Subject: Hopping rabbit kit

Hello,

We make build-it-yourself toys for a large toy brand, which reopens our price every year. For next season it wants a small robot rabbit that a child of six or over builds and then plays with. Plan for 150,000 kits a year. It sells at the cheap end, so the cost of each kit decides a lot, but kits that come back broken would cost us the contract.

The child builds it at a table, with at most a small cross-head screwdriver, and must be able to take it apart and build it again. No child should have to handle loose wires or gears, though we want the moving works to be seen.

When the toy carrot from the box is held to the rabbit's nose, or its tail is pressed, it hops forward a few times, at least once a second, and stops by itself. It needs an off switch. The ears can be posed by hand and stay put.

It runs on two AA cells (LR6, each up to 14.5 mm across and 50.5 mm long), 3 V. Without its ears it must stand within 160 mm by 110 mm. With the ears upright it may be 300 mm tall. With cells it may weigh 280 g.

It lives indoors, on tables and hard floors. Children will hold its legs while it runs, knock it off the table and lean on it: 50 N pressed on its back must not break it. EN 71-1 and IEC 62115 apply.

We have a toolroom, machining, sheet metal work, plastic and rubber moulding, printing and assembly lines. Our regular suppliers cover castings, turned and pressed parts, springs, textiles, electronics, motors and packaging.

Regards,
Purchasing

---

**What a hop has to lift**

At the 280 g limit the rabbit weighs 2.75 N. I put its centre of mass about 40 mm ahead of the hips, so rearing up on the hind legs takes 2.75 × 40 = 110 mN m. One hop a second means a crank at 60 rpm or more.

Two abuse cases matter. A child holds the legs while the motor runs, and a child leans on the back with 50 N. If one pair of legs takes all of that, each leg carries 25 N.

**Where the cells lie**

The cells are the largest fixed thing inside. Side by side and lengthwise, they need a base 32.8 mm wide, and the rabbit is 95 mm across its hind toes. Laid crosswise, the same 55.6 mm bay with its walls would be 58.8 mm wide. That pushes the feet out to about 120 mm, over the 110 mm limit. So the cells lie lengthwise, pitched 9° nose up, and their base also carries the leg pivots.

**One crank for four legs**

A motor on each side would double the starting current of 1.5 A, and nothing would keep the sides in step. I use one motor and one cross shaft, with a crank of 4 mm throw at each end. Two flats in one plane on the shaft set the cranks in step.

Each crank pin runs in a slotted lever whose pivot is 12.1 mm from the shaft. The lever swings 2 × asin(4/12.1) = 39°. Its other end, 8 mm from the pivot, moves a V-shaped link that rocks the front leg about 13° and the hind leg about 21°. Crank, lever, link and leg tab lie side by side, between 11.3 and 21.1 mm from the middle.

The slot also gives a slow push and a quick return: the legs extend over 219° of the crank's turn. At mid-stroke the hip then turns 0.14 times as fast as the crank, so lifting asks 110 × 0.14 = 15 mN m. With friction and acceleration I allow 20.

**Gears, and a clutch for held legs**

A type 130 motor on 3 V gives about 0.6 mN m at 9,700 rpm. A worm is the compact choice, but at perhaps 35% efficiency and 99 to 1 it leaves 0.6 × 99 × 0.35 = 21 mN m, which is no margin. A crown gear and three spur stages (26/10, 29/9, 29/9, 33/9) also make 99 to 1. At about 75% they give 45 mN m and 98 rpm.

The output gear is free on the 3 mm shaft. A spring presses it with 7 N against a toothed dog with 45° ramps at 4 mm mean radius. It slips at about 7 × 4 × tan(45° + 11°) = 42 mN m, rising as the spring is squeezed, so I count on 45. That is over twice the 20 a hop asks, though a hand on the back will make it slip sooner. A 14 N spring would slip at 90 and load held legs twice as hard.

When it slips at mid-stroke, one crank pin could see 45/4 = 11.3 N. From that alone the nearer shaft boss carries 1.4 × 11.3 = 16 N on 3 × 2.15 mm, or 2.5 MPa. The shaft stands still then, and polycarbonate yields at about 60, but the peak toward the swing's ends must still be worked out.

**A nose that knows the carrot**

A push switch in the nose would answer to any finger and needs a moving nose. A reed switch answers to a magnet through the 1 mm tip of the bar that holds it and the nose's own 1.5 mm wall, and the nose stays fixed.

The carrot is about 48 mm long, so it counts as a small part, and EN 71-1 limits its magnet to a flux index of 50. A 4 × 15 mm ferrite rod has about 1.9 kG at its pole: 1.9² × 12.6 = 45. The price is range. I expect the tip to work only within about 2 mm of the nose.

The tail slides 1.3 mm onto a sprung push switch.

**Ears that stay where they are put**

Each ear plugs onto a ball in the head, held by a leaf-spring cradle. An ear of about 16 g, with its centre some 90 mm from the ball, asks 0.16 × 90 × 0.82 = 12 mN m when it is swept back. I aim for 80 mN m of friction.

The plug's root is 6 × 7 mm with rounded corners, a section modulus of about 32 mm³. In polycarbonate at 60 MPa it takes 1.9 N m, or 12 N at the ear's tip. Two barbed prongs only keep the ear on.

**A closed core**

Motor, gears, board and the tail and power switches sit in a clear two-part case, so the child sees the works but cannot reach gears or wiring. The front cell contacts have sprung tips that bear directly on pads under the board, so there are no battery leads. Eight thin leads join motor, switches and board. They stay inside the core and cross no moving joint.

A resettable 0.75 A fuse comes first on the supply, then transistors that switch it and block reversed cells. The slide switch at the rear is the manual stop.

**Materials and tools**

At 150,000 a year every plastic piece but the film stickers of the eyes is injection moulded, with walls of mostly 1.4 to 2 mm, 1° of draft on most faces and 0.6° on bosses.

- ABS for the coloured head, legs, base, tail and carrot: cheap, tough and good-looking.
- Polycarbonate for the gear case, body shells and ears, which are clear, and for the ear balls.
- Acetal for levers, links, tabs, cranks and most gears, which slide without grease or with little.
- PA6 for the motor pinion and output gear, so that the fastest and the most loaded mesh each pair unlike plastics.

The contacts are stamped from phosphor bronze and nickel plated. The crank shaft is turned from free-cutting steel. Motor, switches, magnet, pins, clips and screws are bought.

**Built twice**

Head, body and thighs close with beaded pins, 3.0 mm over the bead and 2.55 at the neck, in sockets slit into three fingers. Both sides of the bead are ramped, so they open again. I expect about 35 N each.

The factory delivers the core, the screwed front legs and the head halves with their ear balls. At home the child closes each thigh over its foot and pushes in the tail. Then, with each side uppermost, lever, link, front leg and body shell drop on, and the hind leg snaps over a barbed peg and holds that side shut. Nose, head, ears and eye stickers follow, then cells and cover. The cover's screw is captive and is the only one the child turns.

**Against the brief**

- Footprint without ears: met, 141 × 95 mm of 160 × 110.
- Height, ears upright: met, 270 mm of 300.
- Mass: met on an estimate of 240 g with cells, of 280.
- Two AA cells, 3 V: met, 29 × 50.5 mm in a bay of 29.8 × 55.6.
- Hop rate: met by calculation, 1.6 a second.
- Hopping forward: to be tested. The hind soles rise 6° toward the toes so that it rolls forward, by an estimated 10 mm a hop. It rears more than it jumps and hardly leaves the floor, and tired cells make it worse. The buyer must still say whether that is hopping; if not, the crank needs more throw or speed.
- Carrot and tail start: to be tested. The carrot's short range is the weak point, and may call for a magnetic sensor more sensitive than this 6 to 10 AT reed switch.
- Stopping by itself: to be tested, once the controller's firmware is written. It is to cut the motor 3 s after a start, which is about five hops.
- Off switch, closed wiring, visible works, one screwdriver: met.
- Taking apart and rebuilding: to be tested on the snaps. The head's four take 140 N together, so they must open one by one or get smaller beads.
- Ears staying put: 80 mN m at nominal fit, but not shown for the worst. With loose tolerances and creep I estimate 14 mN m against the 12 needed, or 13 with the ears spread wide, which is thin, so the cradle needs more than its 1 mm of spring. An ear forced past 12 N at its tip bends its plug. A child can do that, so the root must become stouter.
- Held legs: not yet met. The clutch slips, but if one hind leg takes it all, the link's 3 mm rear peg sees 45/0.14/19 = 17 N about 5 mm from its root. That is 32 MPa at mid-stroke, where a 14 N clutch spring would make it 64, close to acetal's yield. It rises toward the ends of the swing, where the leg hardly moves as the crank turns and only the give of the parts limits the force. That peak must still be worked out, and held legs tested. If it asks for a stouter peg, the model doesn't have one yet.
- 50 N on the back: not shown yet. The hip pegs see 12 MPa at 25 N each, against some 40 for ABS. What the links take if it stops with its legs extended has to be worked out; the whole toy is to be tested.
- Falls: to be tested.
- EN 71-1 and IEC 62115: screwed battery door and polarity signs are met. The magnet's index of 45 is too near 50, which a rod of 2.0 kG reaches, so its order must cap the flux. The bay's voltage mark isn't in the model yet; the rest is to be tested.
- Cost: not costed, which must be done before tools are ordered.

design.py (build123d, millimetres) builds the pieces and their assembly, and ends with product, the parts list, where each made piece names the folder of its shop programs. Its other words: bodies: what moves as one, the first standing still; joins: how the copies of a body hold; joints: a tree, each at 0 in the pose drawn; after: joints that move first; loose: taken away before the rest moves; stops: copies that meet at the end of a range; loops: pins that close a linkage; couples: gears, screws, belts and cables; followers: pushed along until they touch; springs: their two ends; cables: drawn only; order: each copy with the way it comes from, and how far; show: about six seconds of the product at work; beside: lies by the product; yearly: how many are made in a year; spec: the ratings, loads, sizes and flows of such a product; turn: leaves its place by turning; drives: what moves each axis. Part 1 of 3:

FILE: design.py
"""Build-a-Bot bunny: a snap-together hopping rabbit. It looks toward -y, and +x is its left side."""

from functools import cache
from math import acos, atan2, cos, degrees, hypot, pi, radians, sin, sqrt, tan

from build123d import *


LEFT, RIGHT = 1, -1
ADD, CUT, KEEP = Mode.ADD, Mode.SUBTRACT, Mode.INTERSECT
SIDE = Plane.YZ  # side views are (y, z), and rise along +x, the pull of most moulds


def polar(centre, radius, angle):
    return centre[0] + radius * cos(radians(angle)), centre[1] + radius * sin(radians(angle))


def bearing(start, end):
    return degrees(atan2(end[1] - start[1], end[0] - start[0]))


def span(start, end):
    return hypot(end[0] - start[0], end[1] - start[1])


# ---- Fits and fasteners
DRAFT, BOSS_DRAFT, SHUT_DRAFT = 1, 0.6, 3
PLAY, ON_STEEL, SLIP = 0.25, 0.08, 0.04  # on the diameter: running pegs, plastic that runs on steel, pins in their seats
TIGHT, LEAD_IN = 0.06, 0.4  # on the diameter of a hub that is pressed on steel; round the mouth of a hole
PEG, SOCKET, RIB = 3, 5.4, 1.1
SNAP_NECK, SNAP_BEAD, SNAP_LIP, SNAP_LONG = 2.55, 3, 1, 2.8  # the beaded pins that close head, body and thighs
FINGERS, FINGER_LONG, FINGER_SLIT = 3, 7, 1.15  # their slit sockets, which hold about 35 N each and spring back
SCREW, PILOT, PILOT_IN_PC, SCREW_HOLE, SCREW_WELL, BOSS = 2.2, 1.8, 1.9, 2.4, 4.6, 4.7  # thread-forming screws 2.2
SHORT_SCREW, LONG_SCREW = 8, 18

# ---- Head. A rim is the seam's outline, (y, z, wedge): wedge -1 is full, 0 an ellipse, 1.4 a wedge
HEAD_RIM = [(-14, 33, -0.8), (1.5, 35, -0.8), (16.5, 41.5, -0.8), (26.5, 55, -0.8), (28.5, 72, -0.8), (23.5, 87.5, -0.8),
            (12, 98, -0.9), (-0.5, 104.5, -0.9), (-14, 107, -0.9), (-28.5, 106.5, -0.7), (-42, 100, 0.1), (-50.5, 87, 0.9),
            (-53.2, 72, 1.4), (-51.8, 56.5, 1.4), (-44.5, 41.5, 0.9), (-29.5, 34, -0.2)]
HEAD_APEX, HEAD_HALF, HEAD_WALL = (-2, 71.5), 40, 2
HEAD_POSTS = [((-38, 94), 130), ((11, 89), 45)]  # place, and the way to the nearest wall
THROAT, NAPE = (-27.6, 41.3), (19, 67.8)
NECK_POSTS = [(THROAT, 250), (NAPE, 10)]  # they pass through the body's lugs
NECK_LUG, NECK_SPIGOT, NECK_GAP = 3, 6, 0.3
EYE_AT, EYE_YAW, EYE_TILT = (25.9, -24.4, 68.8), 34.5, -4
EYE_RIM = [(21, -2), (19.5, 5.5), (15, 13), (8, 18.5), (0, 20), (-8, 18.5), (-15, 13.5), (-19, 6), (-21, -4), (-13.5, -13.7), (-5.5, -19.3),
           (4, -21), (13.5, -18), (19.3, -11)]
EYE_FLARE, EYE_BLEND, STICKER = (0.8, 0.16), 2, 0.2

# ---- Nose, in front views (x, z) that rise along -y from a leaning back
FRONT = Plane.XZ
NOSE_BACK, NOSE_LEAN, NOSE_WALL, NOSE_GAP = 16.9, 0.45, 1.5, 0.2
MUZZLE_RIM = [(0, 51.6, -0.3), (3, 50.5, -1.2), (8.5, 51, -1), (12.6, 54.6, -0.9), (12.9, 60.3, -0.9), (9.8, 65, -0.9), (5, 67, -0.9),
              (0, 67.4, -0.9), (-5, 67, -0.9), (-9.8, 65, -0.9), (-12.9, 60.3, -0.9), (-12.6, 54.6, -0.9), (-8.5, 51, -1), (-3, 50.5, -1.2)]
MUZZLE_APEX, MUZZLE_HIGH = (0, 55.5), 14.4
MOUTH = [(0, 50.5, 8.2), (9.2, 54.2, 2), (-9.2, 54.2, 2)]
MOUTH_DEEP, LIP = 5, 1.1
TONGUE_AT, TONGUE = (0, 46.8), (5.6, 2.7, 7.4)
NOSE_TABS, NOSE_TAB_HALF = [(66, 71), (39.8, 43.2)], 4

# ---- Ears. A row is (along the peg, half width, back, rim)
EAR_ROWS = [(0, 5.4, -5.4, 0), (10, 8.2, -6.4, 3.8), (17, 10.3, -6.9, 5.6), (32, 14.2, -8.6, 8.4), (50, 17.7, -10.6, 9.9), (68, 19.4, -12.4, 10.2),
            (86, 19.3, -14, 9.6), (104, 17.7, -14.8, 8), (121, 15.1, -14.3, 5.7), (135, 12.6, -12.6, 3.4), (146, 10, -9.8, 1.3),
            (153, 7.4, -7.2, 0), (157.5, 4.6, -4.9, -0.8), (159.5, 1.8, -2.8, -1.1)]
EAR_WALL, EAR_SOCKET, EAR_BOSS = 1.5, 10, 10.2
EAR_BALL_AT, EAR_BALL, EAR_NECK = (21.8, -12.8, 98.8), 9.2, 11.4
EAR_OUT, EAR_BACK, EAR_TWIST = 12, 54, 65
EAR_RAISE, EAR_SPREAD, EAR_TURN = 65, 40, 60
EAR_WAIST, EAR_COLLAR, EAR_BALL_FOOT = 7, 9, -6
EAR_PILOT, EAR_PILOT_HIGH, EAR_ROOT = (3, 3.5, 2.4), 4.5, 0.35  # half sizes and corner of the peg's root, whose flats key the ear
EAR_PEG, EAR_BARB, EAR_SLIT, EAR_SLIT_FROM = 5, 0.35, 2.6, 3.6
CRADLE_FACE, CRADLE_WALL, CRADLE_TOP, CRADLE_SPRING = 21.6, 2, 96, 1
CRADLE_SCREWS = [(2.5, 87.5), (-3.5, 82.2)]

# ---- Body and tail
BODY_RIM = [(30, 7.5, -0.9), (46, 7, -1), (58, 12, -1.1), (64, 21.5, -1.1), (64.8, 33, -1.2), (60.5, 45, -1.4), (51.4, 55, -1.5), (37, 61, -1.1),
            (22, 62.5, -0.8), (6, 61, -0.9), (-9, 54.5, -1), (-19.3, 44.5, -1.4), (-21, 33, -1.6), (-13, 22.6, -1), (-1.5, 14.4, -0.8), (14, 9.8, -0.9)]
BODY_APEX, BODY_HALF, BODY_WALL = (12, 33), 26.8, 1.6
LEG_OPENING, LEG_OPENING_FROM = [(-20, 12, 3), (4, 12, 3), (6, 24, 4), (2, 29.6, 3), (-6, 29.6, 4), (-10, 31.8, 3), (-17, 29.8, 3)], 14
NECK_OPENING = [(-22.6, 40.5, 1), (-10, 39.5, 2), (13.5, 52, 2), (13.5, 72, 1), (-22.6, 72, 1)]
STERN_OPENING = [(46, 0, 1), (72, 0, 1), (72, 21.5, 1), (52, 19.5, 5)]
CHEST_OPENING = [(-21, 14, 1), (-2, 14, 1), (-2, 26, 1), (-17.5, 25.4, 1)]  # the shell goes on over the front leg
GUIDE_RIBS = [((16.9, 30), (16.9, 48)), ((13.3, 30), (13.3, 46)), ((23.8, 36), (26, 42.4))]
TAIL_Z, TAIL_AT, TAIL_WALL, TAIL_TRAVEL = 31.5, 67, 1.6, 1.3
TAIL_ROWS = [(8.7, 0), (8.3, 4), (6.9, 9), (4.6, 13), (2.2, 15.4), (0, 16)]  # radius, and the way along it
TAIL_PIN, BLADE, BLADE_SHOULDER = (58.2, TAIL_Z), (3, 6.4), 55.2
TAIL_SPARE = 0.6  # the slot is so much longer than the switch's travel
BLADE_TIP, BLADE_NOSE, TAIL_COLLAR = 51.4, 3.6, 66  # the gear case guides the blade's nose, and a collar of the shells its root, 14 apart

# ---- Base. Its frame is pitched nose up, with the cells' axes along y
PITCH, BASE_AT = 9, (27, 20)
BASE = Location((0, *BASE_AT), (-PITCH, 0, 0))
BASE_SIDE = Plane(BASE * SIDE.location)  # side views in that frame


def deck(back, up):
    """The side view (y, z) of a place in the base's frame."""
    return polar(polar(BASE_AT, back, -PITCH), up, 90 - PITCH)


CELL_D, CELL_LONG, CELL_X = 14.3, 50.3, 7.4  # IEC LR6, 14.5 x 50.5 at most
BAY_END, BAY_HALF, BAY_TOP, BASE_WALL = 27.8, 14.9, 7.6, 1.4
BASE_HALF, BASE_END = 16.4, 29.4
DECK, PARTING, COVER_SEAM = 9.1, 8, -2
PROW, PROW_HALF = -43.5, 6
HIP_BACK, SHOULDER_BACK = 21, -32
HIP, SHOULDER = deck(HIP_BACK, PARTING), deck(SHOULDER_BACK, PARTING)
HIP_ROOT, HIP_PEG, SHOULDER_PEG, SHOULDER_PLAY = 7, 5, 4, 0.2
HIP_BARB, HIP_SLIT, HIP_SLIT_FROM = 0.45, 1.6, 17.6
BASE_LUGS, LUG_UP, LUG_HALF = (-40, 9), 12.3, 1.2
COVER_SCREW, COVER_SCREW_LONG, NUT_AT, NUT_FLATS = -34.1, 12, 6.3, 5  # ISO 7045 and ISO 4032, M2.5
COVER_NECK, COVER_THREAD, COVER_EYE = 1.9, 4.5, 2.2  # the screw's waist runs in an eye that its thread cannot leave
COVER_R, COVER_SLIDE = 9, 2.8  # the cover slides aft off its hook, which takes it clear of the front legs
HOOK_HALF, HOOK_FROM, HOOK_TOOTH, TONGUE_HALF, TONGUE_WALL = 3.8, 26.3, (-5.2, -3.6), 3.8, 1.8
CHEEK = [(-1, 0, 1), (26, 0, 1), (25, 16.5, 3), (13, 14, 2), (-0.5, 13.6, 3)]
LEDGES, LEDGE_HIGH, LEDGE_OUT = [(-19, -12, 3.1), (-11, -1, -0.5)], 1.1, 1.2  # from, to, top
POLE_AT, POLE_LONG, POLE_STROKE, POLE_HIGH = 16, 4.6, 1, 0.3  # the plus and minus signs that IEC 62115 asks in the bay
STRIP, STRIP_R, LEAF_WIDE, LEAF_LEAN, LEAF_KNEE, FOOT_BEND, LEAF_FOOT = 0.3, 0.6, 6, 8, -1.8, 48, 3.2  # cell contacts
FLANGE_FROM, FLANGE_TO, FLANGE_HALF = 21.2, 23.8, 4.2
STOP_GAP, STOP_THICK = 0.6, 0.9  # a rib stands so far behind the knee of each rear leaf, so that a cell that is pushed in cannot overbend it
TIP_WIDE, TIP_FROM, TIP_AT, TIP_BEND, TIP_FOOT = 3, 20.6, 10.6, 45, 1  # the sprung tip of a single contact, which bears on the board

# ---- Gear train: 26/10 x 29/9 x 29/9 x 33/9 = 99 to 1
MODULE, PINION_SHIFT, WHEEL_SHIFT, MOTOR_SHIFT, BACKLASH = 0.5, 0.35, -0.25, 0.25, 0.06
MOTOR_Z, CROWN_Z, PINION_Z, WHEEL_Z, OUTPUT_Z = 10, 26, 9, 29, 33
CROWN_AT = (20, 44)
LOWER_AT = polar(CROWN_AT, MODULE * (PINION_Z + WHEEL_Z) / 2, -32)
UPPER_AT = polar(LOWER_AT, MODULE * (PINION_Z + WHEEL_Z) / 2, 73)
CRANK_AT = polar(UPPER_AT, MODULE * (PINION_Z + OUTPUT_Z) / 2, -35)
RATIO = CROWN_Z * WHEEL_Z**2 * OUTPUT_Z / (MOTOR_Z * PINION_Z**3)
WHEEL_WIDE, PINION_WIDE, OUTPUT_WIDE = 2.2, 4.4, 2.8
LOWER_X, UPPER_X, OUTPUT_X = 5, 2, -2.2
COLLAR_D, COLLAR, END_PLAY = 3.4, 0.3, 0.15  # each gear runs against the case on a collar at each end
DISH, DISH_DEEP = (3, 5.6), 0.4  # the ring in a wheel's face in which its gate lies
CROWN_BACK, CROWN_FACE, CROWN_WAIST, CROWN_RING = -4.9, -3.3, 1.1, (6.2, 7.4)
GEAR_PIN, GEAR_PIN_LONG = 2, 20  # ISO 2338
SHAFT_D, SHAFT_HALF, SHAFT_CHAMFER, SHAFT_FLAT, FLAT_FROM = 3, 13.1, 0.3, 0.7, 9.7  # the flats lie so far from the axis
CLIP_X, CLIP_D, CLIP_THICK, GROOVE_D, GROOVE_WIDE = 6.6, 4.5, 0.5, 1.9, 0.55  # DIN 6799
BEARING_X = (CLIP_X + CLIP_THICK + END_PLAY, FLAT_FROM - 0.3)
DOG_TEETH, DOG_HIGH, DOG_RING, DOG_THICK, CLUTCH_HUB, OUTPUT_HUB = 8, 0.6, (3.2, 4.8), 1.6, 5, 0.6
GATE_PIP = 6.2  # the output gear is filled here, clear of its teeth and of the dog
SPRING_WIRE, SPRING_D, SPRING_COILS, SPRING_FREE = 0.5, 4.5, 4, 8.3  # 7 N as fitted
THROW, CRANK_ANGLE, CRANK_D, CRANK_HUB = 4, -118, 12, 5.6
DOG_BACK = OUTPUT_X - DOG_HIGH - DOG_THICK
SPRING_SEAT = OUTPUT_X + OUTPUT_WIDE + OUTPUT_HUB
MOTOR_PITCH, MOTOR_FACE, MOTOR_RPM = 20, 13.2, 9700
MOTOR_D, MOTOR_FLATS, MOTOR_LONG, MOTOR_BOSSES, MOTOR_SHAFT = 20, 15, 25, (6, 10), (2, 9.5)  # type 130
MOTOR_BACK = MOTOR_FACE + MOTOR_LONG
PINION_AT, PINION_LONG = 4.8, 4


def motor_line(ahead, up):
    """The side view (y, z) of a place so far along the motor's axis from the crown gear, and above it."""
    return polar(polar(CROWN_AT, ahead, 180 - MOTOR_PITCH), up, 90 - MOTOR_PITCH)


MOTOR = Plane((0, *motor_line(MOTOR_FACE, 0)), x_dir=(1, 0, 0), z_dir=(0, *polar((0, 0), 1, -MOTOR_PITCH)))

# ---- Gear case, nose bar and board
CASE_HALF, CASE_WALL, CASE_BEVEL = 11, 1.5, (2.4, 1.5)
CASE_REAR, CASE_NOSE, CONE_FROM, CONE_SLOPE = 53.4, -30.5, -19, 0.5
CASE_SCREW_REAR, CASE_SCREW_NOSE = (52.4, 42), (-25, 55.4)
SKIRTS, SKIRT_HALF, SKIRT_THICK = [(-29.2, -7), (18, 30.2)], 13, 1.9  # the case's feet cover the contacts and hold them down
PUSH, PUSH_LONG, PUSH_REAR, PUSH_STEM = 6, 3.4, 49.8, 2.8  # soft push switch
SLIDE, SLIDE_KNOB, SLIDE_TRAVEL, SLIDE_TOP = (8.6, 3.7, 3.6), (1.5, 4), 2, 7  # slide switch SS12D00G4
POD_FROM, POD_HALF, POD_TOP, POD_WALL, DUCT_HALF = BASE_END + 0.2, 5.6, 11.7, 1.1, 3  # the case's heel holds it, behind the base
SLIDE_AT = POD_FROM + POD_WALL + SLIDE[1] / 2 + 0.1
POD_TO = 2 * SLIDE_AT - POD_FROM
LEAD_D, LEAD_UP, LEAD_CLIPS, LEAD_CLIP_X = 1, 15.7, (13.4, 3.5, -6.4, -16), 6.2  # the switches' leads run along the right wall
BAR_ROOT, BAR_TIP, BAR_HALF, BAR_HIGH, BAR_WALL = (-24, 62.6), (-54.7, 59.6), 3.4, 6.8, 1.6
BAR_SCREW, BAR_SEAT, BAR_LUG = (-39, 67.1), 3, 1.5
BAR_SLOPE = bearing(BAR_TIP, BAR_ROOT)
REED_WIDE, REED_LONG, REED_WALL = 3.3, 12, 1  # the bar's tip is thin ahead of the reed
BOARD_FROM, BOARD_TO, BOARD_HALF, BOARD_UP, BOARD_THICK = -35.8, -8.4, 9.1, 11.9, 1
PAD_HOLE, PAD_PITCH = 0.7, 3.7  # each row of leads: its first hole (x, y in the base's frame), the way to the next, and their number
PAD_ROWS = {"switches": ((-6.3, -22.3), -90, 3), "motor": ((6, -33.6), 180, 2), "reed": ((-2.3, -33.6), 180, 2)}
PADS = {(name, n + 1): polar(at, n * PAD_PITCH, way) for name, (at, way, count) in PAD_ROWS.items() for n in range(count)}

# ---- Linkage, as it stands in the crouch
CRANK_PIN = polar(CRANK_AT, THROW, CRANK_ANGLE)
LEVER_AT, LINK_TOP, LINK_FRONT, LINK_REAR = (27.5, 44), (19.5, 44), (7, 33.4), (31, 32.8)
CRANK_X, LEVER_X, LINK_X, TAB_X = (11.3, 13.3), (13.6, 16.3), (16.7, 18.7), (19, 21.1)
LINK_HUB, PEG_PROUD = 20.2, 1.1
TAB_BACK, TAB_HUB = 17.5, 16.7  # the tab is thick from here, except where the link lies behind it
HIP_SWING = 22

# ---- Front legs. A row is (z, front y, rear y, outer depth, inner depth) about a seam that leans in
LEG_ROWS = [(-1, -29.5, -1.8, 14.2, 14.3), (4, -26.7, -0.4, 13.1, 13.7), (9, -23.6, 0.9, 11.5, 13), (14, -20.1, 2, 9.2, 12.2),
            (19, -16.9, 2.7, 6.9, 11.4), (26, -13.3, 3, 4.2, 10.2)]
LEG_SEAM, LEG_LEAN, LEG_TOP, LEG_BEVEL, LEG_WALL = 25.3, 0.17, 24.4, (12, 13.6), 1.6
LEG_SCREWS = [(-19.8, 7.5), (-5.7, 12)]
LEG_TOES, TOE_R, TOE_HIGH = (-40, 0, 40, 78), 2.5, 6
TANG = (-7.3, -0.1)
LEG_CAP = (6.1, 5.3, 3.6)  # half sizes in y, z and x

# ---- Hind legs. The thigh's seam is splayed: x = THIGH_SEAM - THIGH_SPLAY * y
THIGH_RIM = [(54, 23.5, 0), (51.5, 31.5, 0), (44, 37.6, 0), (34.5, 40.3, 0), (26, 38.3, 0), (22, 30.5, 0), (24.5, 20.5, 0), (33, 13.8, 0), (43, 12.6, 0), (51, 16.3, 0)]
THIGH_APEX, THIGH_OUT, THIGH_IN, THIGH_WALL = (37, 26), 10.4, 8.8, 1.6
THIGH_SEAM, THIGH_SPLAY, THIGH_FLAT = 43.4, 0.28, 25.3
SHIN_RIM = [(37, 20, -1), (34.5, 27.5, -1), (27.5, 30.7, -1), (21.2, 28.8, -1), (19.4, 21, -1), (21.6, 12.8, -1), (28.5, 10.4, -1), (34.5, 12.5, -1)]
SHIN_APEX, SHIN_HALF = (28.5, 20.5), 7
THIGH_SNAPS = [((41, 31), 34.2), ((39.5, 19), 34.8), ((27, 25.5), 38.2)]  # place, and the x of the socket's mouth
ANKLE, ANKLE_X = (30, 17.5), 34.8  # the pin in the foot's lug
ANKLE_LUG, ANKLE_GRIP = (4, 1.8), 2.4  # half length, half thickness; how far the pin goes in
SLOT, SLOT_FROM, HIP_TUBE = (18.3, 20.4), 21, 28.8  # from the hip; x of the slot's mouth; x of the hip tube's end
FOOT_AT, FOOT_SPLAY = (31.6, 33.5), 20
FOOT_RIM = [(0, -18.8), (7.5, -16.3), (12, -9), (12.8, 0), (10.8, 10.5), (6, 17.6), (0, 19.6), (-6, 17.6), (-10.8, 10.5), (-12.8, 0), (-12, -9), (-7.5, -16.3)]
FOOT_BAND, FOOT_TOP, FOOT_RISE, FOOT_WALL = 6.5, 10.9, 0.12, 1.6
TOE_SPRING_FROM, TOE_SPRING = 20, 6  # ahead of this y the sole rises by that angle, so that the rabbit rolls forward off its toes
FOOT_TOES, FOOT_TOE_R = [(-9.2, -11.4), (-3.8, -16.2), (3.8, -16.2), (9.2, -11.4)], 3.3

# ---- Carrot, along its own x from the tip: (x, radius)
CARROT = [(0, 0), (0.9, 2.2), (3.5, 3.4), (11, 5.1), (20, 6.8), (27, 7.5), (31.5, 6.6), (34.2, 3.8), (35, 0)]
CARROT_WALL, CARROT_PINS, CARROT_PIN = 1.4, (25.5, 3.2), 1.8
CARROT_GROOVES = [(10.8, 4.2, 35), (20, 5.9, 25), (16.5, 5.4, 88), (26, 6.6, 88), (4, 2.8, 85)]  # x, radius, first angle
WELD_RUN, WELD_STEP, WELD_RIDGE = (0.2, 0.8), 0.5, 0.3  # the stretch of the rim that is welded, its tongue, and the ridge that melts
MAGNET_D, MAGNET_LONG, MAGNET_AT = 4, 15, 3.4  # ferrite of 0.38 T: its flux index is 45, under the 50 that EN 71-1 allows a small part
LEAVES = [(38, 4.3, 2.7, 4), (44.9, 4.7, 3.4, 5.1)]  # x, out, half length, half height
LEAF_THICK, STALK = 4.4, (4.4, 3)
CREASE_FROM, CREASE_LONG, CREASE_ANGLE, CREASE_DEEP = 35.6, 6, 24, 0.6
CARROT_FED = (0, -58, 59.5)  # where a hand holds its tip to the nose
CARROT_AT, CARROT_YAW, CARROT_RISE = (5.3, -86.9, 3), 37, 10.8


# ---- Sketches and features that the pieces share

def rounded(corners):
    """The fillet circles of a polygon of (a, b, radius) that runs anticlockwise; a hollow corner's radius comes out negative."""
    circles = []
    for before, (a, b, r), after in zip(corners[-1:] + corners[:-1], corners, corners[1:] + corners[:1]):
        come = bearing(before, (a, b))
        turn = (bearing((a, b), after) - come + 180) % 360 - 180
        r = r if turn > 0 else -r
        circles.append((*polar((a, b), r / cos(radians(turn / 2)), come + turn / 2 + 90), r))
    return circles


def oblong(a0, a1, b0, b1, r):
    return [(a0 + r, b0 + r, r), (a1 - r, b0 + r, r), (a1 - r, b1 - r, r), (a0 + r, b1 - r, r)]


def disc(at, d):
    return [(*at, d / 2)]


def strip(start, end, wide):
    return [(*start, wide / 2), (*end, wide / 2)]


def belt(circles, inset=0):
    """The face inside a belt that runs anticlockwise round circles (a, b, radius), and behind those of negative radius."""
    circles = [(a, b, r - inset) for a, b, r in circles]
    if len(circles) == 1:
        return Face(Wire.make_circle(circles[0][2], Plane(origin=(*circles[0][:2], 0))))
    pairs = list(zip(circles, circles[1:] + circles[:1]))
    normals = [bearing(p, q) - degrees(acos((p[2] - q[2]) / span(p, q))) for p, q in pairs]
    edges = []
    for (p, q), come, go in zip(pairs, normals[-1:] + normals[:-1], normals):
        sweep = (go - come) % 360 if p[2] > 0 else -((come - go) % 360)
        edges.append(Edge.make_three_point_arc(*(polar(p, p[2], come + sweep * k / 2) for k in range(3))))
        edges.append(Edge.make_line(polar(p, p[2], go), polar(q, q[2], go)))
    return Face(Wire(edges))


def polygon(points):
    return Face(Wire.make_polygon(points))


def curve(points):
    """The face inside a smooth closed curve."""
    return Face(Wire([Edge.make_spline([Vector(p) for p in points], periodic=True, parameters=list(range(len(points) + 1)))]))


def shrunk(rim, by):
    """The points of a rim, moved inward."""
    around = zip(rim[-1:] + rim[:-1], rim, rim[1:] + rim[:1])
    return [(*polar(point, by, bearing(before, after) + 90), *point[2:]) for before, point, after in around]


def oval(centre, half_a, half_b, wedge=0):
    return [(centre[0] + half_a * cos(k * pi / 5), centre[1] + half_b * sin(k * pi / 5), wedge) for k in range(10)]


def pad(circles, start, end, draft=DRAFT, inset=0, on=SIDE, mode=ADD):
    """A belt outline from one height to another, narrowing by its draft on the way."""
    base = on.offset(start) * belt(circles, inset)
    if not draft:
        return extrude(base, end - start, dir=on.z_dir, mode=mode)
    return loft([base, on.offset(end) * belt(circles, inset + abs(end - start) * tan(radians(draft)))], ruled=True, mode=mode)


def prism(points, start, end, on=SIDE, mode=ADD):
    return extrude(on.offset(start) * polygon(points), end - start, dir=on.z_dir, mode=mode)


def block(x, y, z, mode=ADD):
    return prism([(x[0], y[0]), (x[1], y[0]), (x[1], y[1]), (x[0], y[1])], *z, on=Plane.XY, mode=mode)


def turned(profile, place=Location(), mode=ADD):
    """A profile of (radius, height), or a face drawn so, revolved about the z of a place."""
    face = profile if isinstance(profile, Face) else polygon(profile)
    return revolve(place * (Plane.XZ * face), Axis(place.position, Plane(place).z_dir), mode=mode)


def across(at, x=0, turn=0):
    """The place whose z runs along +x through a point of the side view."""
    return SIDE.location * Pos(*at, x) * Rot(0, 0, turn)


def peg(place, d, start, end, mode=ADD):
    """A round peg with a lead-in at its end."""
    lead = 0.4 if end > start else -0.4
    return turned([(0, start), (d / 2, start), (d / 2, end - lead), (d / 2 - abs(lead), end), (0, end)], place, mode)


def ball(centre, radius, mode=ADD):
    half = Face(Wire([Edge.make_three_point_arc((0, -radius), (radius, 0), (0, radius)), Edge.make_line((0, radius), (0, -radius))]))
    return turned(half, Pos(centre), mode)


def bullet(radius, long, nose):
    """The profile of a round body with an elliptic nose."""
    arc = Edge.make_spline([Vector(radius * cos(k * pi / 12), long - nose + nose * sin(k * pi / 12)) for k in range(7)], [Vector(-0.02, 1), Vector(-1, 0)])
    back = [(0, long), (0, 0), (radius + 0.02 * (long - nose), 0), (radius, long - nose)]
    return Face(Wire([arc, *(Edge.make_line(p, q) for p, q in zip(back, back[1:]) if p != q)]))


def dome(rim, apex, height, wall=0, on=SIDE, seam=(0, 0, 0), mode=ADD):
    """A sculpted half body, lofted from its rim up to its apex; with a wall, the room inside it.
    seam: the height of the rim's plane at the origin, and its slopes. A negative height hangs below that plane."""
    edge, top, contours = shrunk(rim, wall), height - wall * (1 if height > 0 else -1), []
    for step in range(11):
        h = sin(radians(8.7 * step))
        sizes = [sqrt(1 - h ** (2 - wedge) if wedge < -1 else (1 - h) * (1 + h - wedge * h * h)) * (1 - 0.03 * h) for _, _, wedge in edge]
        points = [(apex[0] + (a - apex[0]) * s, apex[1] + (b - apex[1]) * s) for (a, b, _), s in zip(edge, sizes)]
        contours.append(curve([on.from_local_coords((a, b, seam[0] + seam[1] * a + seam[2] * b + h * top)) for a, b in points]))
    return loft(contours, mode=mode)


def arch(start, end, rise):
    """Half an ellipse over a chord. Its ends lean in, for draft."""
    start, end, rise = Vector(start), Vector(end), Vector(rise)
    middle, half, lean = (start + end) / 2, (end - start) / 2, 0.035 * rise.length / ((end - start).length / 2)
    points = [middle - half * cos(t) * (1 - lean * sin(t)) + rise * sin(t) for t in (k * pi / 10 for k in range(11))]
    ways = [(half * lean + rise * way) * (pi / 10) for way in (1, -1)]
    return Face(Wire([Edge.make_spline(points, ways, parameters=list(range(11)), scale=False), Edge.make_line(end, start)]))


def tied_post(at, d, start, end, toward=None, reach=12, free=0.6):
    """A post that grows toward the wall that carries it, with a rib to the nearest side wall that leaves its end free."""
    pad(disc(at, d), start, end, -BOSS_DRAFT)
    if toward is not None:
        pad(strip(at, polar(at, reach, toward), RIB), start + (free if end > start else -free), end, -BOSS_DRAFT)


def snap_pin(at, mouth):
    """A beaded pin that points along -x, into a socket whose mouth is there. The bead is low enough to strip from the mould."""
    neck, bead = SNAP_NECK / 2, SNAP_BEAD / 2
    profile = [(0, -0.3), (bead, -0.3), (bead, 0), (neck, SNAP_LIP - 0.3), (neck, SNAP_LIP), (bead, SNAP_LIP + bead - neck),
               (bead, SNAP_LIP + 0.7), (neck - 0.2, SNAP_LONG), (0, SNAP_LONG)]
    turned([(r, mouth - deep) for r, deep in profile], across(at))


def snap_socket(at, mouth, end, toward=None):
    """A post that is slit into fingers, with a lip that closes behind a pin's bead."""
    way, long = (1 if end > mouth else -1), abs(end - mouth)
    neck, bead = SNAP_NECK / 2, SNAP_BEAD / 2
    tied_post(at, SOCKET, mouth, end, toward, free=FINGER_LONG + 0.4)
    profile = [(0, 0), (bead + 0.15, 0), (neck, SNAP_LIP - 0.3), (neck, SNAP_LIP), (bead, SNAP_LIP + bead - neck), (bead, SNAP_LONG),
               (bead - (long - SNAP_LONG) * tan(radians(BOSS_DRAFT)), long), (0, long)]
    turned([(r, mouth + way * deep) for r, deep in profile], across(at), CUT)
    for k in range(FINGERS):
        slit = strip(at, polar(at, SOCKET / 2 + 0.2, (180 if toward is None else toward) + 360 * k / FINGERS), FINGER_SLIT)
        pad(slit, mouth, mouth + way * FINGER_LONG, BOSS_DRAFT, mode=CUT)


def peg_hole(at, d, start, end):
    """A hole for a peg that comes from -x, with a lead-in."""
    r = d / 2
    return turned([(0, start), (r + LEAD_IN, start), (r, start + LEAD_IN), (r, end), (0, end)], across(at), CUT)


def pilot(at, start, end, d=PILOT):
    """A cored hole for a thread-forming screw, with a lead-in."""
    r = d / 2 + 0.03
    turned([(0, start), (r + 0.2, start), (r, start + 0.4), (r - (end - start - 0.4) * tan(radians(BOSS_DRAFT)), end), (0, end)], across(at), CUT)


def sided(point, side):
    return side * point[0], *point[1:]


def handed(part, side):
    return part if side == LEFT else mirror(part, Plane.YZ)


# ---- Head, nose and ears

def eye(side):
    """The floor of an eye's recess."""
    return Plane(Pos(sided(EYE_AT, side)) * Rot(0, 0, side * (90 - EYE_YAW)) * Rot(90 - EYE_TILT, 0, 0))


def eye_recess(deeper=0, mode=ADD):
    slope, bend = EYE_FLARE
    levels = [(z - deeper, 0.4 * deeper + slope * z + bend * z * z) for z in range(0, 13, 3)]
    return loft([eye(LEFT).offset(z) * curve(shrunk(EYE_RIM, -grown)) for z, grown in levels], mode=mode)


def ear_seat(grown=0, mode=ADD):
    """The round seat of an ear ball, eased at front and rear so that it leaves the mould."""
    r, eased = EAR_BALL + grown, 3.2 + grown
    edge = degrees(acos(eased / r))
    outline = [Edge.make_three_point_arc(*(polar((0, 0), r, way * (90 - edge * k / 2)) for k in range(3))) for way in (1, -1)]
    corners = [polar((0, 0), r, 90 - edge), (r + 0.05, eased - 0.03), (r + 0.05, 0.03 - eased), polar((0, 0), r, edge - 90)]
    outline += [Edge.make_line(p, q) for p, q in [*zip(corners, corners[1:]), ((0, -r), (0, r))]]
    return turned(Face(Wire(outline)), across(EAR_BALL_AT[1:], EAR_BALL_AT[0], -90), mode)


def nose_opening(gap=NOSE_GAP, reach=62, mode=ADD):
    muzzle = extrude(FRONT.offset(37) * curve([p[:2] for p in shrunk(MUZZLE_RIM, -gap)]), reach - 37, dir=FRONT.z_dir, mode=mode)
    return [muzzle, pad(MOUTH, 37, reach, 0, -gap, FRONT, mode)]


def nose_back(z, ahead=0):
    """The side view (y, z) of a place on the nose's leaning back."""
    return -(NOSE_BACK + NOSE_LEAN * z + ahead), z


@cache
def head_bosses(side):
    """Posts and ribs in a head half: the left one carries the pins, the right one the sockets"""
    with BuildPart() as bosses:
        for (at, toward), start in [(p, 0) for p in HEAD_POSTS] + [(p, NECK_LUG) for p in NECK_POSTS]:
            if side == LEFT:
                tied_post(at, PEG + 0.5, start, 34, toward)
            else:
                snap_socket(at, start, 34, toward)
            if side == LEFT and start:
                pad(strip(polar(at, -2.6, toward), polar(at, 2.6, toward), RIB + 0.1), start, 34, -BOSS_DRAFT)
        for at in CRADLE_SCREWS:
            tied_post(at, BOSS, CRADLE_FACE, HEAD_HALF)
            pilot(at, CRADLE_FACE, HEAD_HALF)
        for z, out in ((NOSE_TABS[0][1] - 2, 76), (NOSE_TABS[1][0] + 1.2, 33)):
            for ahead in (-1.1, NOSE_WALL + 1.1):
                pad(strip(nose_back(z, ahead), nose_back(out, ahead), 1.6), 0.5, 18, -BOSS_DRAFT)
    return bosses.part


def head_half(side):
    with BuildPart() as room:
        dome(HEAD_RIM, HEAD_APEX, HEAD_HALF, HEAD_WALL)
        eye_recess(HEAD_WALL, CUT)
        add(head_bosses(side), mode=CUT)
    with BuildPart() as head:
        dome(HEAD_RIM, HEAD_APEX, HEAD_HALF)
        eye_recess(mode=CUT)
        fillet(head.edges().filter_by(lambda edge: edge.is_closed).sort_by(Axis(eye(LEFT).origin, eye(LEFT).z_dir))[-1], EYE_BLEND)
        add(room.part, mode=CUT)
        dome(BODY_RIM, BODY_APEX, BODY_HALF, -NECK_GAP, mode=CUT)
        nose_opening(mode=CUT)
        ear_seat(mode=CUT)
        if side == LEFT:
            for at, _ in HEAD_POSTS:
                snap_pin(at, 0)
            for at, _ in NECK_POSTS:
                pad(disc(at, PEG + 0.4), NECK_LUG, -NECK_LUG + 0.2, BOSS_DRAFT)
                snap_pin(at, -NECK_LUG)
    return handed(head.part, side)


def make_head_left():
    return head_half(LEFT)


def make_head_right():
    return head_half(RIGHT)


def sticker_outline(side):
    return [(side * a, b) for a, b in shrunk(EYE_RIM, 0.3)]


def eye_sticker(side):
    with BuildPart() as sticker:
        extrude(curve(sticker_outline(side)), STICKER, dir=(0, 0, 1))
    return sticker.part


def make_eye_sticker_left():
    return eye_sticker(LEFT)


def make_eye_sticker_right():
    return eye_sticker(RIGHT)


def make_nose():
    back = (NOSE_BACK, 0, NOSE_LEAN)

    def leaning(start, end, low=30, high=80):
        return [nose_back(low, start), nose_back(high, start), nose_back(high, end), nose_back(low, end)]

    with BuildPart() as mouth:
        pad(MOUTH, 34, 50, on=FRONT)
        prism(leaning(0, MOUTH_DEEP), -15, 15, mode=KEEP)
        with BuildPart(mode=CUT):
            pad(MOUTH, 50, 34, inset=LIP, on=FRONT)
            prism(leaning(NOSE_WALL, 12), -15, 15, mode=KEEP)
    with BuildPart() as hollow:
        dome(MUZZLE_RIM, MUZZLE_APEX, MUZZLE_HIGH, NOSE_WALL, FRONT, back)
        for side in (LEFT, RIGHT):  # ribs that centre the tip of the nose bar
            pad(strip((side * (BAR_HALF + 0.7), BAR_TIP[1]), (side * 14, BAR_TIP[1]), RIB), 48, 60, -BOSS_DRAFT, on=FRONT, mode=CUT)
    with BuildPart() as nose:
        add(mouth.part)
        for low, high in NOSE_TABS:
            prism(leaning(0, NOSE_WALL, low, high), -NOSE_TAB_HALF, NOSE_TAB_HALF)
        dome(MUZZLE_RIM, MUZZLE_APEX, MUZZLE_HIGH, 0, FRONT, back)
        dome(oval(TONGUE_AT, *TONGUE[:2], -0.5), TONGUE_AT, TONGUE[2], 0, FRONT, back)
        add(hollow.part, mode=CUT)
        dome(oval(TONGUE_AT, *TONGUE[:2], -0.5), TONGUE_AT, TONGUE[2], NOSE_WALL, FRONT, back, CUT)
    return nose.part


def ear_blade(wall=0, start=0, proud=0, mode=ADD):
    """The spoon along z, open toward +x; with a wall, the room in it from a place along it."""
    rows = [row for row in (EAR_ROWS[:-1] if wall else EAR_ROWS) if row[0] >= start]
    sections = []
    for z, half, back, rim in rows:
        closing = min(max(z - 140, 0) / 17, 1) * wall
        z, half, back = z - 0.6 * closing, half - wall + 0.25 * closing, back + wall - 0.3 * closing
        sections.append(arch((rim + proud, -half, z), (rim + proud, half, z), (back - rim - proud, 0, 0)))
    return loft(sections, mode=mode)


def ear_pilot(start, grown=0, mode=ADD):
    """The stout root of the peg, chamfered into its collar."""
    a, b, r = EAR_PILOT
    levels = [(0, -EAR_ROOT), (EAR_ROOT, 0), (EAR_PILOT_HIGH + 4 * grown, EAR_PILOT_HIGH * tan(radians(DRAFT)))]
    return loft([Plane.XY.offset(start + z) * belt(oblong(-a, a, -b, b, r), inset - grown) for z, inset in levels], ruled=True, mode=mode)


def ear_socket(grown=0, mode=ADD):
    """It fits the root closely, and clears the prongs up to the lip on which they catch."""
    r = EAR_PEG / 2 + 0.03 + grown
    return [ear_pilot(0, SLIP + grown, mode), turned([(0, 0), (r + 0.35, 0), (r + 0.35, EAR_PILOT_HIGH), (r, EAR_SOCKET), (0, EAR_SOCKET)], mode=mode)]


def make_ear():
    with BuildPart() as ear:
        ear_blade()
        ear_blade(EAR_WALL, EAR_SOCKET, 0.6, CUT)
        turned([(0, 0), (EAR_BOSS / 2, 0), (EAR_BOSS / 2 - 0.6, EAR_SOCKET), (0, EAR_SOCKET)])
        ear_socket(mode=CUT)
    return ear.part


def ear_ball_core(mode=ADD):
    profile = [(0, -EAR_BALL), (6.2, -EAR_BALL), (6, 2.2), (4.4, 4.7), (1.3, 6.4), (1.15, EAR_NECK + EAR_SLIT_FROM - 1.1), (0, EAR_NECK + EAR_SLIT_FROM - 1.1)]
    return turned(profile, mode=mode)


def make_ear_ball():
    """The ear stands on the collar. The peg's root takes its side load, to 1.9 N m; two barbed prongs only hold it on, and let it go at a pull of 20 N."""
    r, root, catch = EAR_PEG / 2, EAR_NECK + EAR_PILOT_HIGH, EAR_NECK + EAR_SOCKET
    with BuildPart() as prongs:
        turned([(0, root), (r + 0.25, root), (r, root + 0.4), (r, catch + 0.4), (0, catch + 0.4)])
        for way in (1, -1):  # each barb is the peg's own section moved aside, so that the closed prongs pass the bore
            barb = [(0, catch), (r - EAR_BARB, catch), (r - 0.03, catch + 0.25), (r - 0.03, catch + 0.7), (r - 0.6, catch + 2), (0, catch + 2)]
            turned(barb, Pos(0, way * (EAR_BARB + 0.03)))
    with BuildPart() as mount:
        foot, waist = (sqrt(EAR_BALL**2 - EAR_BALL_FOOT**2), EAR_BALL_FOOT), (EAR_WAIST / 2, sqrt(EAR_BALL**2 - EAR_WAIST**2 / 4))
        with BuildSketch(Plane.YZ):
            with BuildLine():
                ThreePointArc(foot, (EAR_BALL, 0), waist)
                Polyline(waist, (EAR_COLLAR / 2, EAR_NECK - 0.8), (EAR_COLLAR / 2, EAR_NECK), (0, EAR_NECK), (0, EAR_BALL_FOOT), foot)
            make_face()
        revolve(axis=Axis.Z)
        ear_pilot(EAR_NECK)
        add(prongs.part)
        for way in (1, -1):
            pad(strip((0, EAR_NECK + EAR_SLIT_FROM + EAR_SLIT / 2), (0, catch + 4), EAR_SLIT), 0, 4 * way, -DRAFT, mode=CUT)
        ear_ball_core(CUT)
    return mount.part


CUP_AT = (EAR_BALL_AT[0] + CRADLE_SPRING, *EAR_BALL_AT[1:])


def ear_cradle(side):
    """A cup on a leaf spring, drawn as moulded. The ball bends it back and is held with 80 mN m, where the ear's weight asks 12"""
    y, z = EAR_BALL_AT[1:]
    outer = EAR_BALL + CRADLE_WALL
    with BuildPart() as cradle:
        ball(CUP_AT, outer)
        block((0, CRADLE_FACE), (-40, 20), (70, 120), KEEP)
        pad([(*CRADLE_SCREWS[1], 3.4), (*CRADLE_SCREWS[0], 3.4), (y, z, outer + 0.4)], CRADLE_FACE, CRADLE_FACE - CRADLE_WALL)
        ball(CUP_AT, EAR_BALL, CUT)
        pad(oblong(-40, 20, CRADLE_TOP, 120, 1), CRADLE_FACE, 5, -SHUT_DRAFT, mode=CUT)
        for at in CRADLE_SCREWS:
            pad(disc(at, SCREW_HOLE), CRADLE_FACE - CRADLE_WALL, CRADLE_FACE, 0, mode=CUT)
    return handed(cradle.part, side)


def make_ear_cradle_left():
    return ear_cradle(LEFT)


def make_ear_cradle_right():
    return ear_cradle(RIGHT)


# ---- Body shells and tail

def slot_ends(swing=0):
    return [polar(HIP, r, bearing(HIP, LINK_REAR) + swing) for r in SLOT]


def shell_notches(grown=0, mode=ADD):
    """Openings at the seam: the belly round the battery cover, the stern round the case's heel, the neck round the motor, and the tail's way."""
    half, rear = BASE_HALF + 0.4, BASE_END + 0.5
    belly = [(-3, COVER_SCREW - 5.2, 1), (3.8, COVER_SCREW - 4.8, 3), (8.4, -31.1, 1), (half, -30.7, 1), (half, rear - 0.3, 4), (-3, rear + 0.6, 1)]
    blade = oblong(TAIL_PIN[0] + 3.2, 70, TAIL_Z - BLADE[1] / 2 - 0.15, TAIL_Z + BLADE[1] / 2 + 0.15, 0.3)
    return [pad(rounded(belly), -30, DECK + 0.5, 0, -grown, Plane(BASE), mode),
            pad(oblong(BASE_END - 3, POD_TO + 4, -5, POD_TOP + 0.3, 0.5), POD_HALF + 0.4 + grown, -1, -SHUT_DRAFT, -grown, BASE_SIDE, mode),
            pad(rounded(NECK_OPENING), CASE_HALF + 0.6 + grown, -1, -SHUT_DRAFT, -grown, mode=mode),
            pad(blade, BLADE[0] / 2 + 0.1 + grown, -1, -DRAFT, -grown, mode=mode)]


def shell_windows(grown=0, mode=ADD):
    """Openings in the flank: for the front leg, the thigh's slot, the stern of the base and the hip peg."""
    (near, far), (low_near, low_far) = slot_ends(-1), slot_ends(HIP_SWING + 1)
    return [pad(rounded(LEG_OPENING), LEG_OPENING_FROM - grown, 45, -SHUT_DRAFT, -grown, mode=mode),
            pad(rounded(CHEST_OPENING), -1, 20, -SHUT_DRAFT, -grown, mode=mode),
            pad([(*p, 3.5) for p in (near, far, low_far, low_near)], 21, 45, -SHUT_DRAFT, -grown, mode=mode),
            pad(rounded(STERN_OPENING), -1, 45, -SHUT_DRAFT, -grown, mode=mode),
            pad(disc(HIP, HIP_ROOT + 0.1), BASE_HALF + 0.6, 45, -SHUT_DRAFT, -grown, mode=mode)]


def body_shell(side):
    """The halves snap shut at the tail. At the neck two spigots locate them, and the head's snaps hold their lugs together."""
    cheek = BLADE[0] / 2 + 0.1
    with BuildPart() as bosses:
        if side == LEFT:
            tied_post(TAIL_PIN, PEG + 0.8, cheek, 20, 0)
        else:
            snap_socket(TAIL_PIN, cheek, 20, 0)
        for at, d, start in ((SHOULDER, SHOULDER_PEG, TAB_X[1] + 0.2), (LEVER_AT, PEG, LEVER_X[1] + 0.3)):  # they keep tab and lever on their pegs
            tied_post(at, d + 2.6, start, BODY_HALF)
            r = (d + SHOULDER_PLAY) / 2
            turned([(0, start), (r + 0.3, start), (r, start + 0.3), (r - (BODY_HALF - start) * tan(radians(BOSS_DRAFT)), BODY_HALF), (0, BODY_HALF)], across(at), CUT)
        for ends in GUIDE_RIBS:  # they keep the link on the lever
            pad(strip(*ends, RIB), LINK_HUB + 0.3, BODY_HALF, -BOSS_DRAFT)
    with BuildPart() as room:
        dome(BODY_RIM, BODY_APEX, BODY_HALF, BODY_WALL)
        pad(strip(SHOULDER, (SHOULDER[0] - 0.6, SHOULDER[1] - 3), 9.4), TAB_X[1] + 0.3, 15, -SHUT_DRAFT)
        add(bosses.part, mode=CUT)
    with BuildPart() as shell:
        dome(BODY_RIM, BODY_APEX, BODY_HALF)
        pad(oblong(TAIL_COLLAR - 4, TAIL_COLLAR, TAIL_Z - BLADE[1] / 2 - 1.4, TAIL_Z + BLADE[1] / 2 + 1.4, 0.5), 0, cheek + 1.2)
        for (at, _), root in zip(NECK_POSTS, ((-19.5, 37.2), (19, 60.5))):
            pad([(*at, 4.3), (*root, 1.8 if root[0] < 0 else 3)], 0, NECK_LUG)
        add(room.part, mode=CUT)
        shell_notches(mode=CUT)
        shell_windows(mode=CUT)
        if side == LEFT:
            pad(disc(TAIL_PIN, PEG), cheek, -cheek, 0)
            snap_pin(TAIL_PIN, -cheek)
        for at, _ in NECK_POSTS:
            if side == LEFT:
                peg(across(at), NECK_SPIGOT, 0, 0.3 - NECK_LUG)
                pad(disc(at, PEG + 0.7), -NECK_LUG, NECK_LUG, 0, mode=CUT)
            else:
                peg_hole(at, NECK_SPIGOT + (PLAY / 2 if at == THROAT else PLAY), 0, NECK_LUG)
    return handed(shell.part, side)


def make_body_shell_left():
    return body_shell(LEFT)


def make_body_shell_right():
    return body_shell(RIGHT)


TAIL = Plane((0, TAIL_AT, TAIL_Z), x_dir=(1, 0, 0), z_dir=(0, 1, 0))


def tail_slot(start, end, mode=ADD):
    """Its front end keeps the tail in. Its rear end lets the switch go fully home, and its sides clear the pin, so that only the two guides bear."""
    pin, room = TAIL_PIN[0] - TAIL_AT, 0.7
    return pad(strip((0, pin + room / 2), (0, pin + TAIL_TRAVEL + TAIL_SPARE - room / 2), PEG + room), start, end, 0, mode=mode)


def tail_bud(wall=0, mode=ADD):
    long = TAIL_ROWS[-1][1]
    points = [Vector(r * (1 - wall / TAIL_ROWS[0][0]) - 0.12 * wall * sin(pi * z / long), z * (1 - wall / long)) for r, z in TAIL_ROWS]
    outline = Edge.make_spline(points, [Vector(-0.04, 1), Vector(-1, 0)], scale=False)
    return turned(Face(Wire([outline, Edge.make_line(points[-1], (0, 0)), Edge.make_line((0, 0), points[0])])), mode=mode)


def make_tail():
    """A hollow bud along z, on a blade whose slot rides on the shells' rear pin."""
    blade, nose = oblong(-BLADE[0] / 2, BLADE[0] / 2, -BLADE[1] / 2, BLADE[1] / 2, 0.4), BLADE[0] / 2 - 0.14
    with BuildPart() as room:
        tail_bud(TAIL_WALL)
        pad(blade, 0, TAIL_ROWS[-1][1], -BOSS_DRAFT, on=Plane.XY, mode=CUT)
    with BuildPart() as tail:
        tail_bud()
        add(room.part, mode=CUT)
        pad(blade, 0, BLADE_SHOULDER - TAIL_AT, BOSS_DRAFT, on=Plane.XY)
        pad(oblong(-nose, nose, -BLADE_NOSE / 2, BLADE_NOSE / 2, 0.5), BLADE_SHOULDER - TAIL_AT, BLADE_TIP - TAIL_AT, BOSS_DRAFT, on=Plane.XY)
        tail_slot(-BLADE[0], BLADE[0], CUT)
    return tail.part



OUTER, INNER = 1, -1


def leg_seam(z):
    return LEG_SEAM - LEG_LEAN * z


def leg_body(half, wall=0):
    """One half of the leg's cone, with sole and top; with a wall, the room in it."""
    with BuildPart() as body:
        depth = lambda row: half * (row[3 if half == OUTER else 4] - wall)
        loft([arch((leg_seam(r[0]), r[1] + 1.15 * wall, r[0]), (leg_seam(r[0]), r[2] - wall, r[0]), (depth(r), 0, 0)) for r in LEG_ROWS])
        rise, top = 20 * tan(radians(DRAFT)), LEG_TOP - wall
        sole = [(leg_seam(wall) + 20 * way, wall + rise * abs(way)) for way in (-1, 0, 1)]
        if half == OUTER:
            lid = [(45, top - 1), (leg_seam(top), top), (5, top)]
        else:
            slope = (LEG_TOP - LEG_BEVEL[1]) / (leg_seam(LEG_TOP) - LEG_BEVEL[0])
            lid = [(x, LEG_BEVEL[1] + slope * (x - LEG_BEVEL[0]) - wall * hypot(1, slope)) for x in (45, 5)]
        prism(sole + lid, -10, 40, on=FRONT, mode=KEEP)
    return body.part


def leg_side(half, past=0):
    """All that lies on one side of the leg's seam, in the front view."""
    return [(leg_seam(-10) - half * past, -10), (leg_seam(-10) + 40 * half, -10), (leg_seam(40) + 40 * half, 40), (leg_seam(40) - half * past, 40)]

def leg_toes(half):
    with BuildPart() as toes:
        for angle in LEG_TOES:
            if angle * half >= 0:
                ends = []
                for z, front, rear, outer, inner in LEG_ROWS[0:3:2]:
                    wide, long = (outer if angle > 0 else inner) - 1.8, (rear - front) / 2 - 1.8
                    ends.append(Vector(leg_seam(z) + wide * sin(radians(angle)), (front + rear) / 2 - long * cos(radians(angle)), z))
                way = (ends[1] - ends[0]).normalized()
                turned(bullet(TOE_R, 2 + (TOE_HIGH + 2.5) / way.Z, 4.5), Plane(ends[0] - way * 2, z_dir=way).location)
        rise = 20 * tan(radians(DRAFT))
        prism([(leg_seam(0), 0), (leg_seam(0) + 20 * half, rise), (leg_seam(20) + 20 * half, 20), (leg_seam(20), 20)], -10, 40, on=FRONT, mode=KEEP)
    return toes.part


def leg_screw_seat(at):
    """The x at which a screw's well ends, and that at which the inner half's boss does. The upper one bears on the tab."""
    meet = TAB_BACK if at == LEG_SCREWS[1] else leg_seam(at[1]) - 2.9
    return meet - LEG_WALL, meet


def leg_wells(grown=0, mode=ADD):
    return [pad(disc(at, SCREW_WELL), leg_screw_seat(at)[0], 0, -DRAFT, -grown, mode=mode) for at in LEG_SCREWS]


def tang_way(grown=0, mode=ADD):
    return pad(oblong(TANG[0] - 0.05, TANG[1] + 0.05, LEG_SCREWS[1][1] + 4.5, 30, 0.1), TAB_BACK - grown, 30, -SHUT_DRAFT, -grown, mode=mode)


def leg_cap():
    """The round shoulder that hides the tab."""
    seam, middle = leg_seam(LEG_TOP), (sum(TANG) / 2, LEG_TOP - 0.5)
    with BuildPart() as cap:
        for half in (OUTER, INNER):
            dome(oval(middle, *LEG_CAP[:2], -1), middle, half * LEG_CAP[2], seam=(seam, 0, 0))
        prism([(10, LEG_TOP + 0.3), (seam, LEG_TOP), (30, LEG_TOP - 0.7), (30, 35), (10, 35)], -10, 20, on=FRONT, mode=KEEP)
        pad(oblong(TANG[0] - 0.3, 10, 20, 35, 0.2), seam, 15, -DRAFT, mode=CUT)
    return cap.part


def front_leg_outer(side):
    with BuildPart() as bosses:
        for angle in (0, 90):  # the screw draws the tab against these ribs
            pad(strip(*(polar(LEG_SCREWS[1], k * 3.1, angle) for k in (-1, 1)), RIB), TAB_X[1], 40, -BOSS_DRAFT)
        for at, short in zip(LEG_SCREWS, (0, 0.2)):
            tied_post(at, BOSS, leg_screw_seat(at)[1] + short, 40)
            pilot(at, leg_screw_seat(at)[1] + short, 40)
    with BuildPart() as leg:
        add(leg_body(OUTER))
        add(leg_toes(OUTER))
        add(leg_cap())
        add(leg_body(OUTER, LEG_WALL).cut(bosses.part), mode=CUT)
        with BuildPart():
            add(bosses.part)
            prism(leg_side(INNER), -10, 40, on=FRONT, mode=KEEP)
    return handed(leg.part, side)


def front_leg_inner(side):
    with BuildPart() as room:
        add(leg_body(INNER, LEG_WALL))
        for at in LEG_SCREWS:
            pad(disc(at, SCREW_WELL + 2.4), leg_screw_seat(at)[1], 0, -DRAFT, mode=CUT)
    with BuildPart() as leg:
        add(leg_body(INNER))
        add(leg_toes(INNER))
        add(room.part, mode=CUT)
        leg_wells(mode=CUT)
        tang_way(mode=CUT)
        pad(disc(LEG_SCREWS[0], BOSS + 0.2), leg_screw_seat(LEG_SCREWS[0])[1], 30, -DRAFT, mode=CUT)  # room for the outer half's boss
        for at in LEG_SCREWS:
            pad(disc(at, SCREW_HOLE), 14, 30, 0, mode=CUT)
    return handed(leg.part, side)


def make_front_leg_outer_left():
    return front_leg_outer(LEFT)


def make_front_leg_outer_right():
    return front_leg_outer(RIGHT)


def make_front_leg_inner_left():
    return front_leg_inner(LEFT)


def make_front_leg_inner_right():
    return front_leg_inner(RIGHT)


def leg_tab(side):
    """An oval plate on a stout tang, with a long hub for the shoulder peg."""
    eye, (front, rear) = LEG_SCREWS[1], TANG
    tang = [(*eye, 3.85), (rear - 4, 19.5, 4)]
    neck = (front - 3, 17.5, -3)
    with BuildPart() as tab:
        pad([*tang, (rear + 1.1, LEG_TOP, -1.1), (4, 31.8, 5.9), (*LINK_FRONT, 4.2), (2, 33.4, 5.4), (*SHOULDER, 4.1), neck], TAB_X[1], TAB_X[0])
        pad([*tang, (*SHOULDER, 3.7), neck], TAB_X[0], TAB_BACK, inset=0.1)
        pad(disc(SHOULDER, SHOULDER_PEG + 2.8), TAB_BACK, TAB_HUB)
        peg_hole(SHOULDER, SHOULDER_PEG + SHOULDER_PLAY, TAB_HUB, TAB_X[1])
        peg_hole(LINK_FRONT, PEG + PLAY, *TAB_X)
        pad(disc(eye, BOSS + 0.15), TAB_BACK, TAB_X[1], -BOSS_DRAFT, mode=CUT)
    return handed(tab.part, side)


def make_leg_tab_left():
    return leg_tab(LEFT)


def make_leg_tab_right():
    return leg_tab(RIGHT)


# ---- Hind legs

def thigh_seam(y):
    return THIGH_SEAM - THIGH_SPLAY * y


def thigh_body(half, wall=0):
    """One half of the thigh's egg with the shin's lobe; with a wall, the room in it."""
    seam = (THIGH_SEAM, -THIGH_SPLAY, 0)
    with BuildPart() as body:
        dome(THIGH_RIM, THIGH_APEX, THIGH_OUT if half == OUTER else -THIGH_IN, wall, seam=seam)
        dome(SHIN_RIM, SHIN_APEX, half * SHIN_HALF, wall, seam=seam)
        if half == INNER:
            block((0, THIGH_FLAT + wall), (0, 70), (0, 50), CUT)
    return body.part


def ankle_way(grown=0, mode=ADD):
    (y, _), (long, thick) = ANKLE, ANKLE_LUG
    return block((ANKLE_X - thick - 0.05 - grown, ANKLE_X + thick + 0.05 + grown), (y - long - 0.15 - grown, y + long + 0.15 + grown), (0, 17), mode)


def ankle_face(half):
    return ANKLE_X + half * (ANKLE_LUG[1] + 0.1)


def thigh_outer(side):
    with BuildPart() as room:
        add(thigh_body(OUTER, THIGH_WALL))
        for at, start in [*THIGH_SNAPS, (ANKLE, ankle_face(OUTER))]:
            pad(disc(at, PEG + 0.7), start, 48, -BOSS_DRAFT, mode=CUT)
    with BuildPart() as thigh:
        add(thigh_body(OUTER))
        add(room.part, mode=CUT)
        ankle_way(mode=CUT)
        peg(across(ANKLE), PEG, ankle_face(OUTER) + 1, ankle_face(INNER) - ANKLE_GRIP)
        for at, mouth in THIGH_SNAPS:
            snap_pin(at, mouth)
    return handed(thigh.part, side)


def thigh_holes(grown=0, mode=ADD):
    r = (HIP_PEG + PLAY) / 2 + grown
    hip = turned([(0, 10), (r + 0.6, 10), (r + 0.5, THIGH_FLAT), (r, THIGH_FLAT + 0.6), (r, HIP_TUBE), (0, HIP_TUBE)], across(HIP), mode)
    return [hip, pad(strip(*slot_ends(), PEG + PLAY), 28, 10, -BOSS_DRAFT, -grown, mode=mode)]


def thigh_inner(side):
    housing = strip(*slot_ends(), PEG + PLAY + 2.5)
    with BuildPart() as bosses:
        tied_post(HIP, HIP_PEG + 2.8, HIP_TUBE, THIGH_FLAT)
        pad(housing, 29.4, THIGH_FLAT, -BOSS_DRAFT, -0.3)
        tied_post(ANKLE, SOCKET, ankle_face(INNER), 20)
        pad(disc(ANKLE, PEG + 0.2), ankle_face(INNER), 20, BOSS_DRAFT, mode=CUT)
    with BuildPart() as sockets:
        for at, mouth in THIGH_SNAPS:
            snap_socket(at, mouth, 20)
    with BuildPart() as thigh:
        add(thigh_body(INNER))
        pad(housing, SLOT_FROM, 33, -DRAFT)
        add(thigh_body(INNER, THIGH_WALL).cut(bosses.part, sockets.part), mode=CUT)
        with BuildPart():  # the sockets stand proud of the seam
            add(sockets.part)
            prism([(thigh_seam(0), 0), (60, 0), (60, 60), (thigh_seam(60), 60)], 0, 50, on=Plane.XY, mode=KEEP)
        thigh_holes(mode=CUT)
        ankle_way(mode=CUT)
    return handed(thigh.part, side)


def make_thigh_outer_left():
    return thigh_outer(LEFT)


def make_thigh_outer_right():
    return thigh_outer(RIGHT)


def make_thigh_inner_left():
    return thigh_inner(LEFT)


def make_thigh_inner_right():
    return thigh_inner(RIGHT)


FOOT = Location((*FOOT_AT, 0), (0, 0, FOOT_SPLAY))


def foot_body(wall=0, mode=ADD):
    levels = [(0, 1, 0), (FOOT_BAND - 0.6 * wall, 0.95, 0), (FOOT_TOP - wall, 0.6, FOOT_RISE)]
    return loft([FOOT * curve([(x * size, y * size, z + rise * y * size) for x, y in shrunk(FOOT_RIM, wall)]) for z, size, rise in levels], ruled=True, mode=mode)


def under_sole():
    """The side view of all that lies below a hind sole."""
    toe = polar((TOE_SPRING_FROM, 0), 30, 180 - TOE_SPRING)
    return [(toe[0], -30), (80, -30), (80, 0), (TOE_SPRING_FROM, 0), toe]


def hind_foot(side):
    (y, z), x, (long, thick) = ANKLE, ANKLE_X, ANKLE_LUG
    with BuildPart() as lug:
        pad(oblong(x - thick, x + thick, y - long, y + long, 0.5), FOOT_TOP - 1.2, z + long, BOSS_DRAFT, on=Plane.XY)
        pad(strip((y, 0), ANKLE, 2 * long - 0.1), x - 3, x + 3, 0, mode=KEEP)
        pad(disc(ANKLE, PEG + 0.1), x - 3, x + 3, 0, mode=CUT)
    with BuildPart() as foot:
        foot_body()
        for at in FOOT_TOES:
            turned(bullet(FOOT_TOE_R, TOE_HIGH + 0.8, TOE_HIGH), FOOT * Pos(*at))
        foot_body(FOOT_WALL, CUT)
        prism(under_sole(), 0, 60, mode=CUT)
        add(lug.part)
    return handed(foot.part, side)


def make_hind_foot_left():
    return hind_foot(LEFT)


def make_hind_foot_right():
    return hind_foot(RIGHT)


# ---- Lever and V link

LEVER_SLOT = [polar(LEVER_AT, span(LEVER_AT, CRANK_AT) + k * (THROW + 0.3), bearing(LEVER_AT, CRANK_PIN)) for k in (-1, 1)]
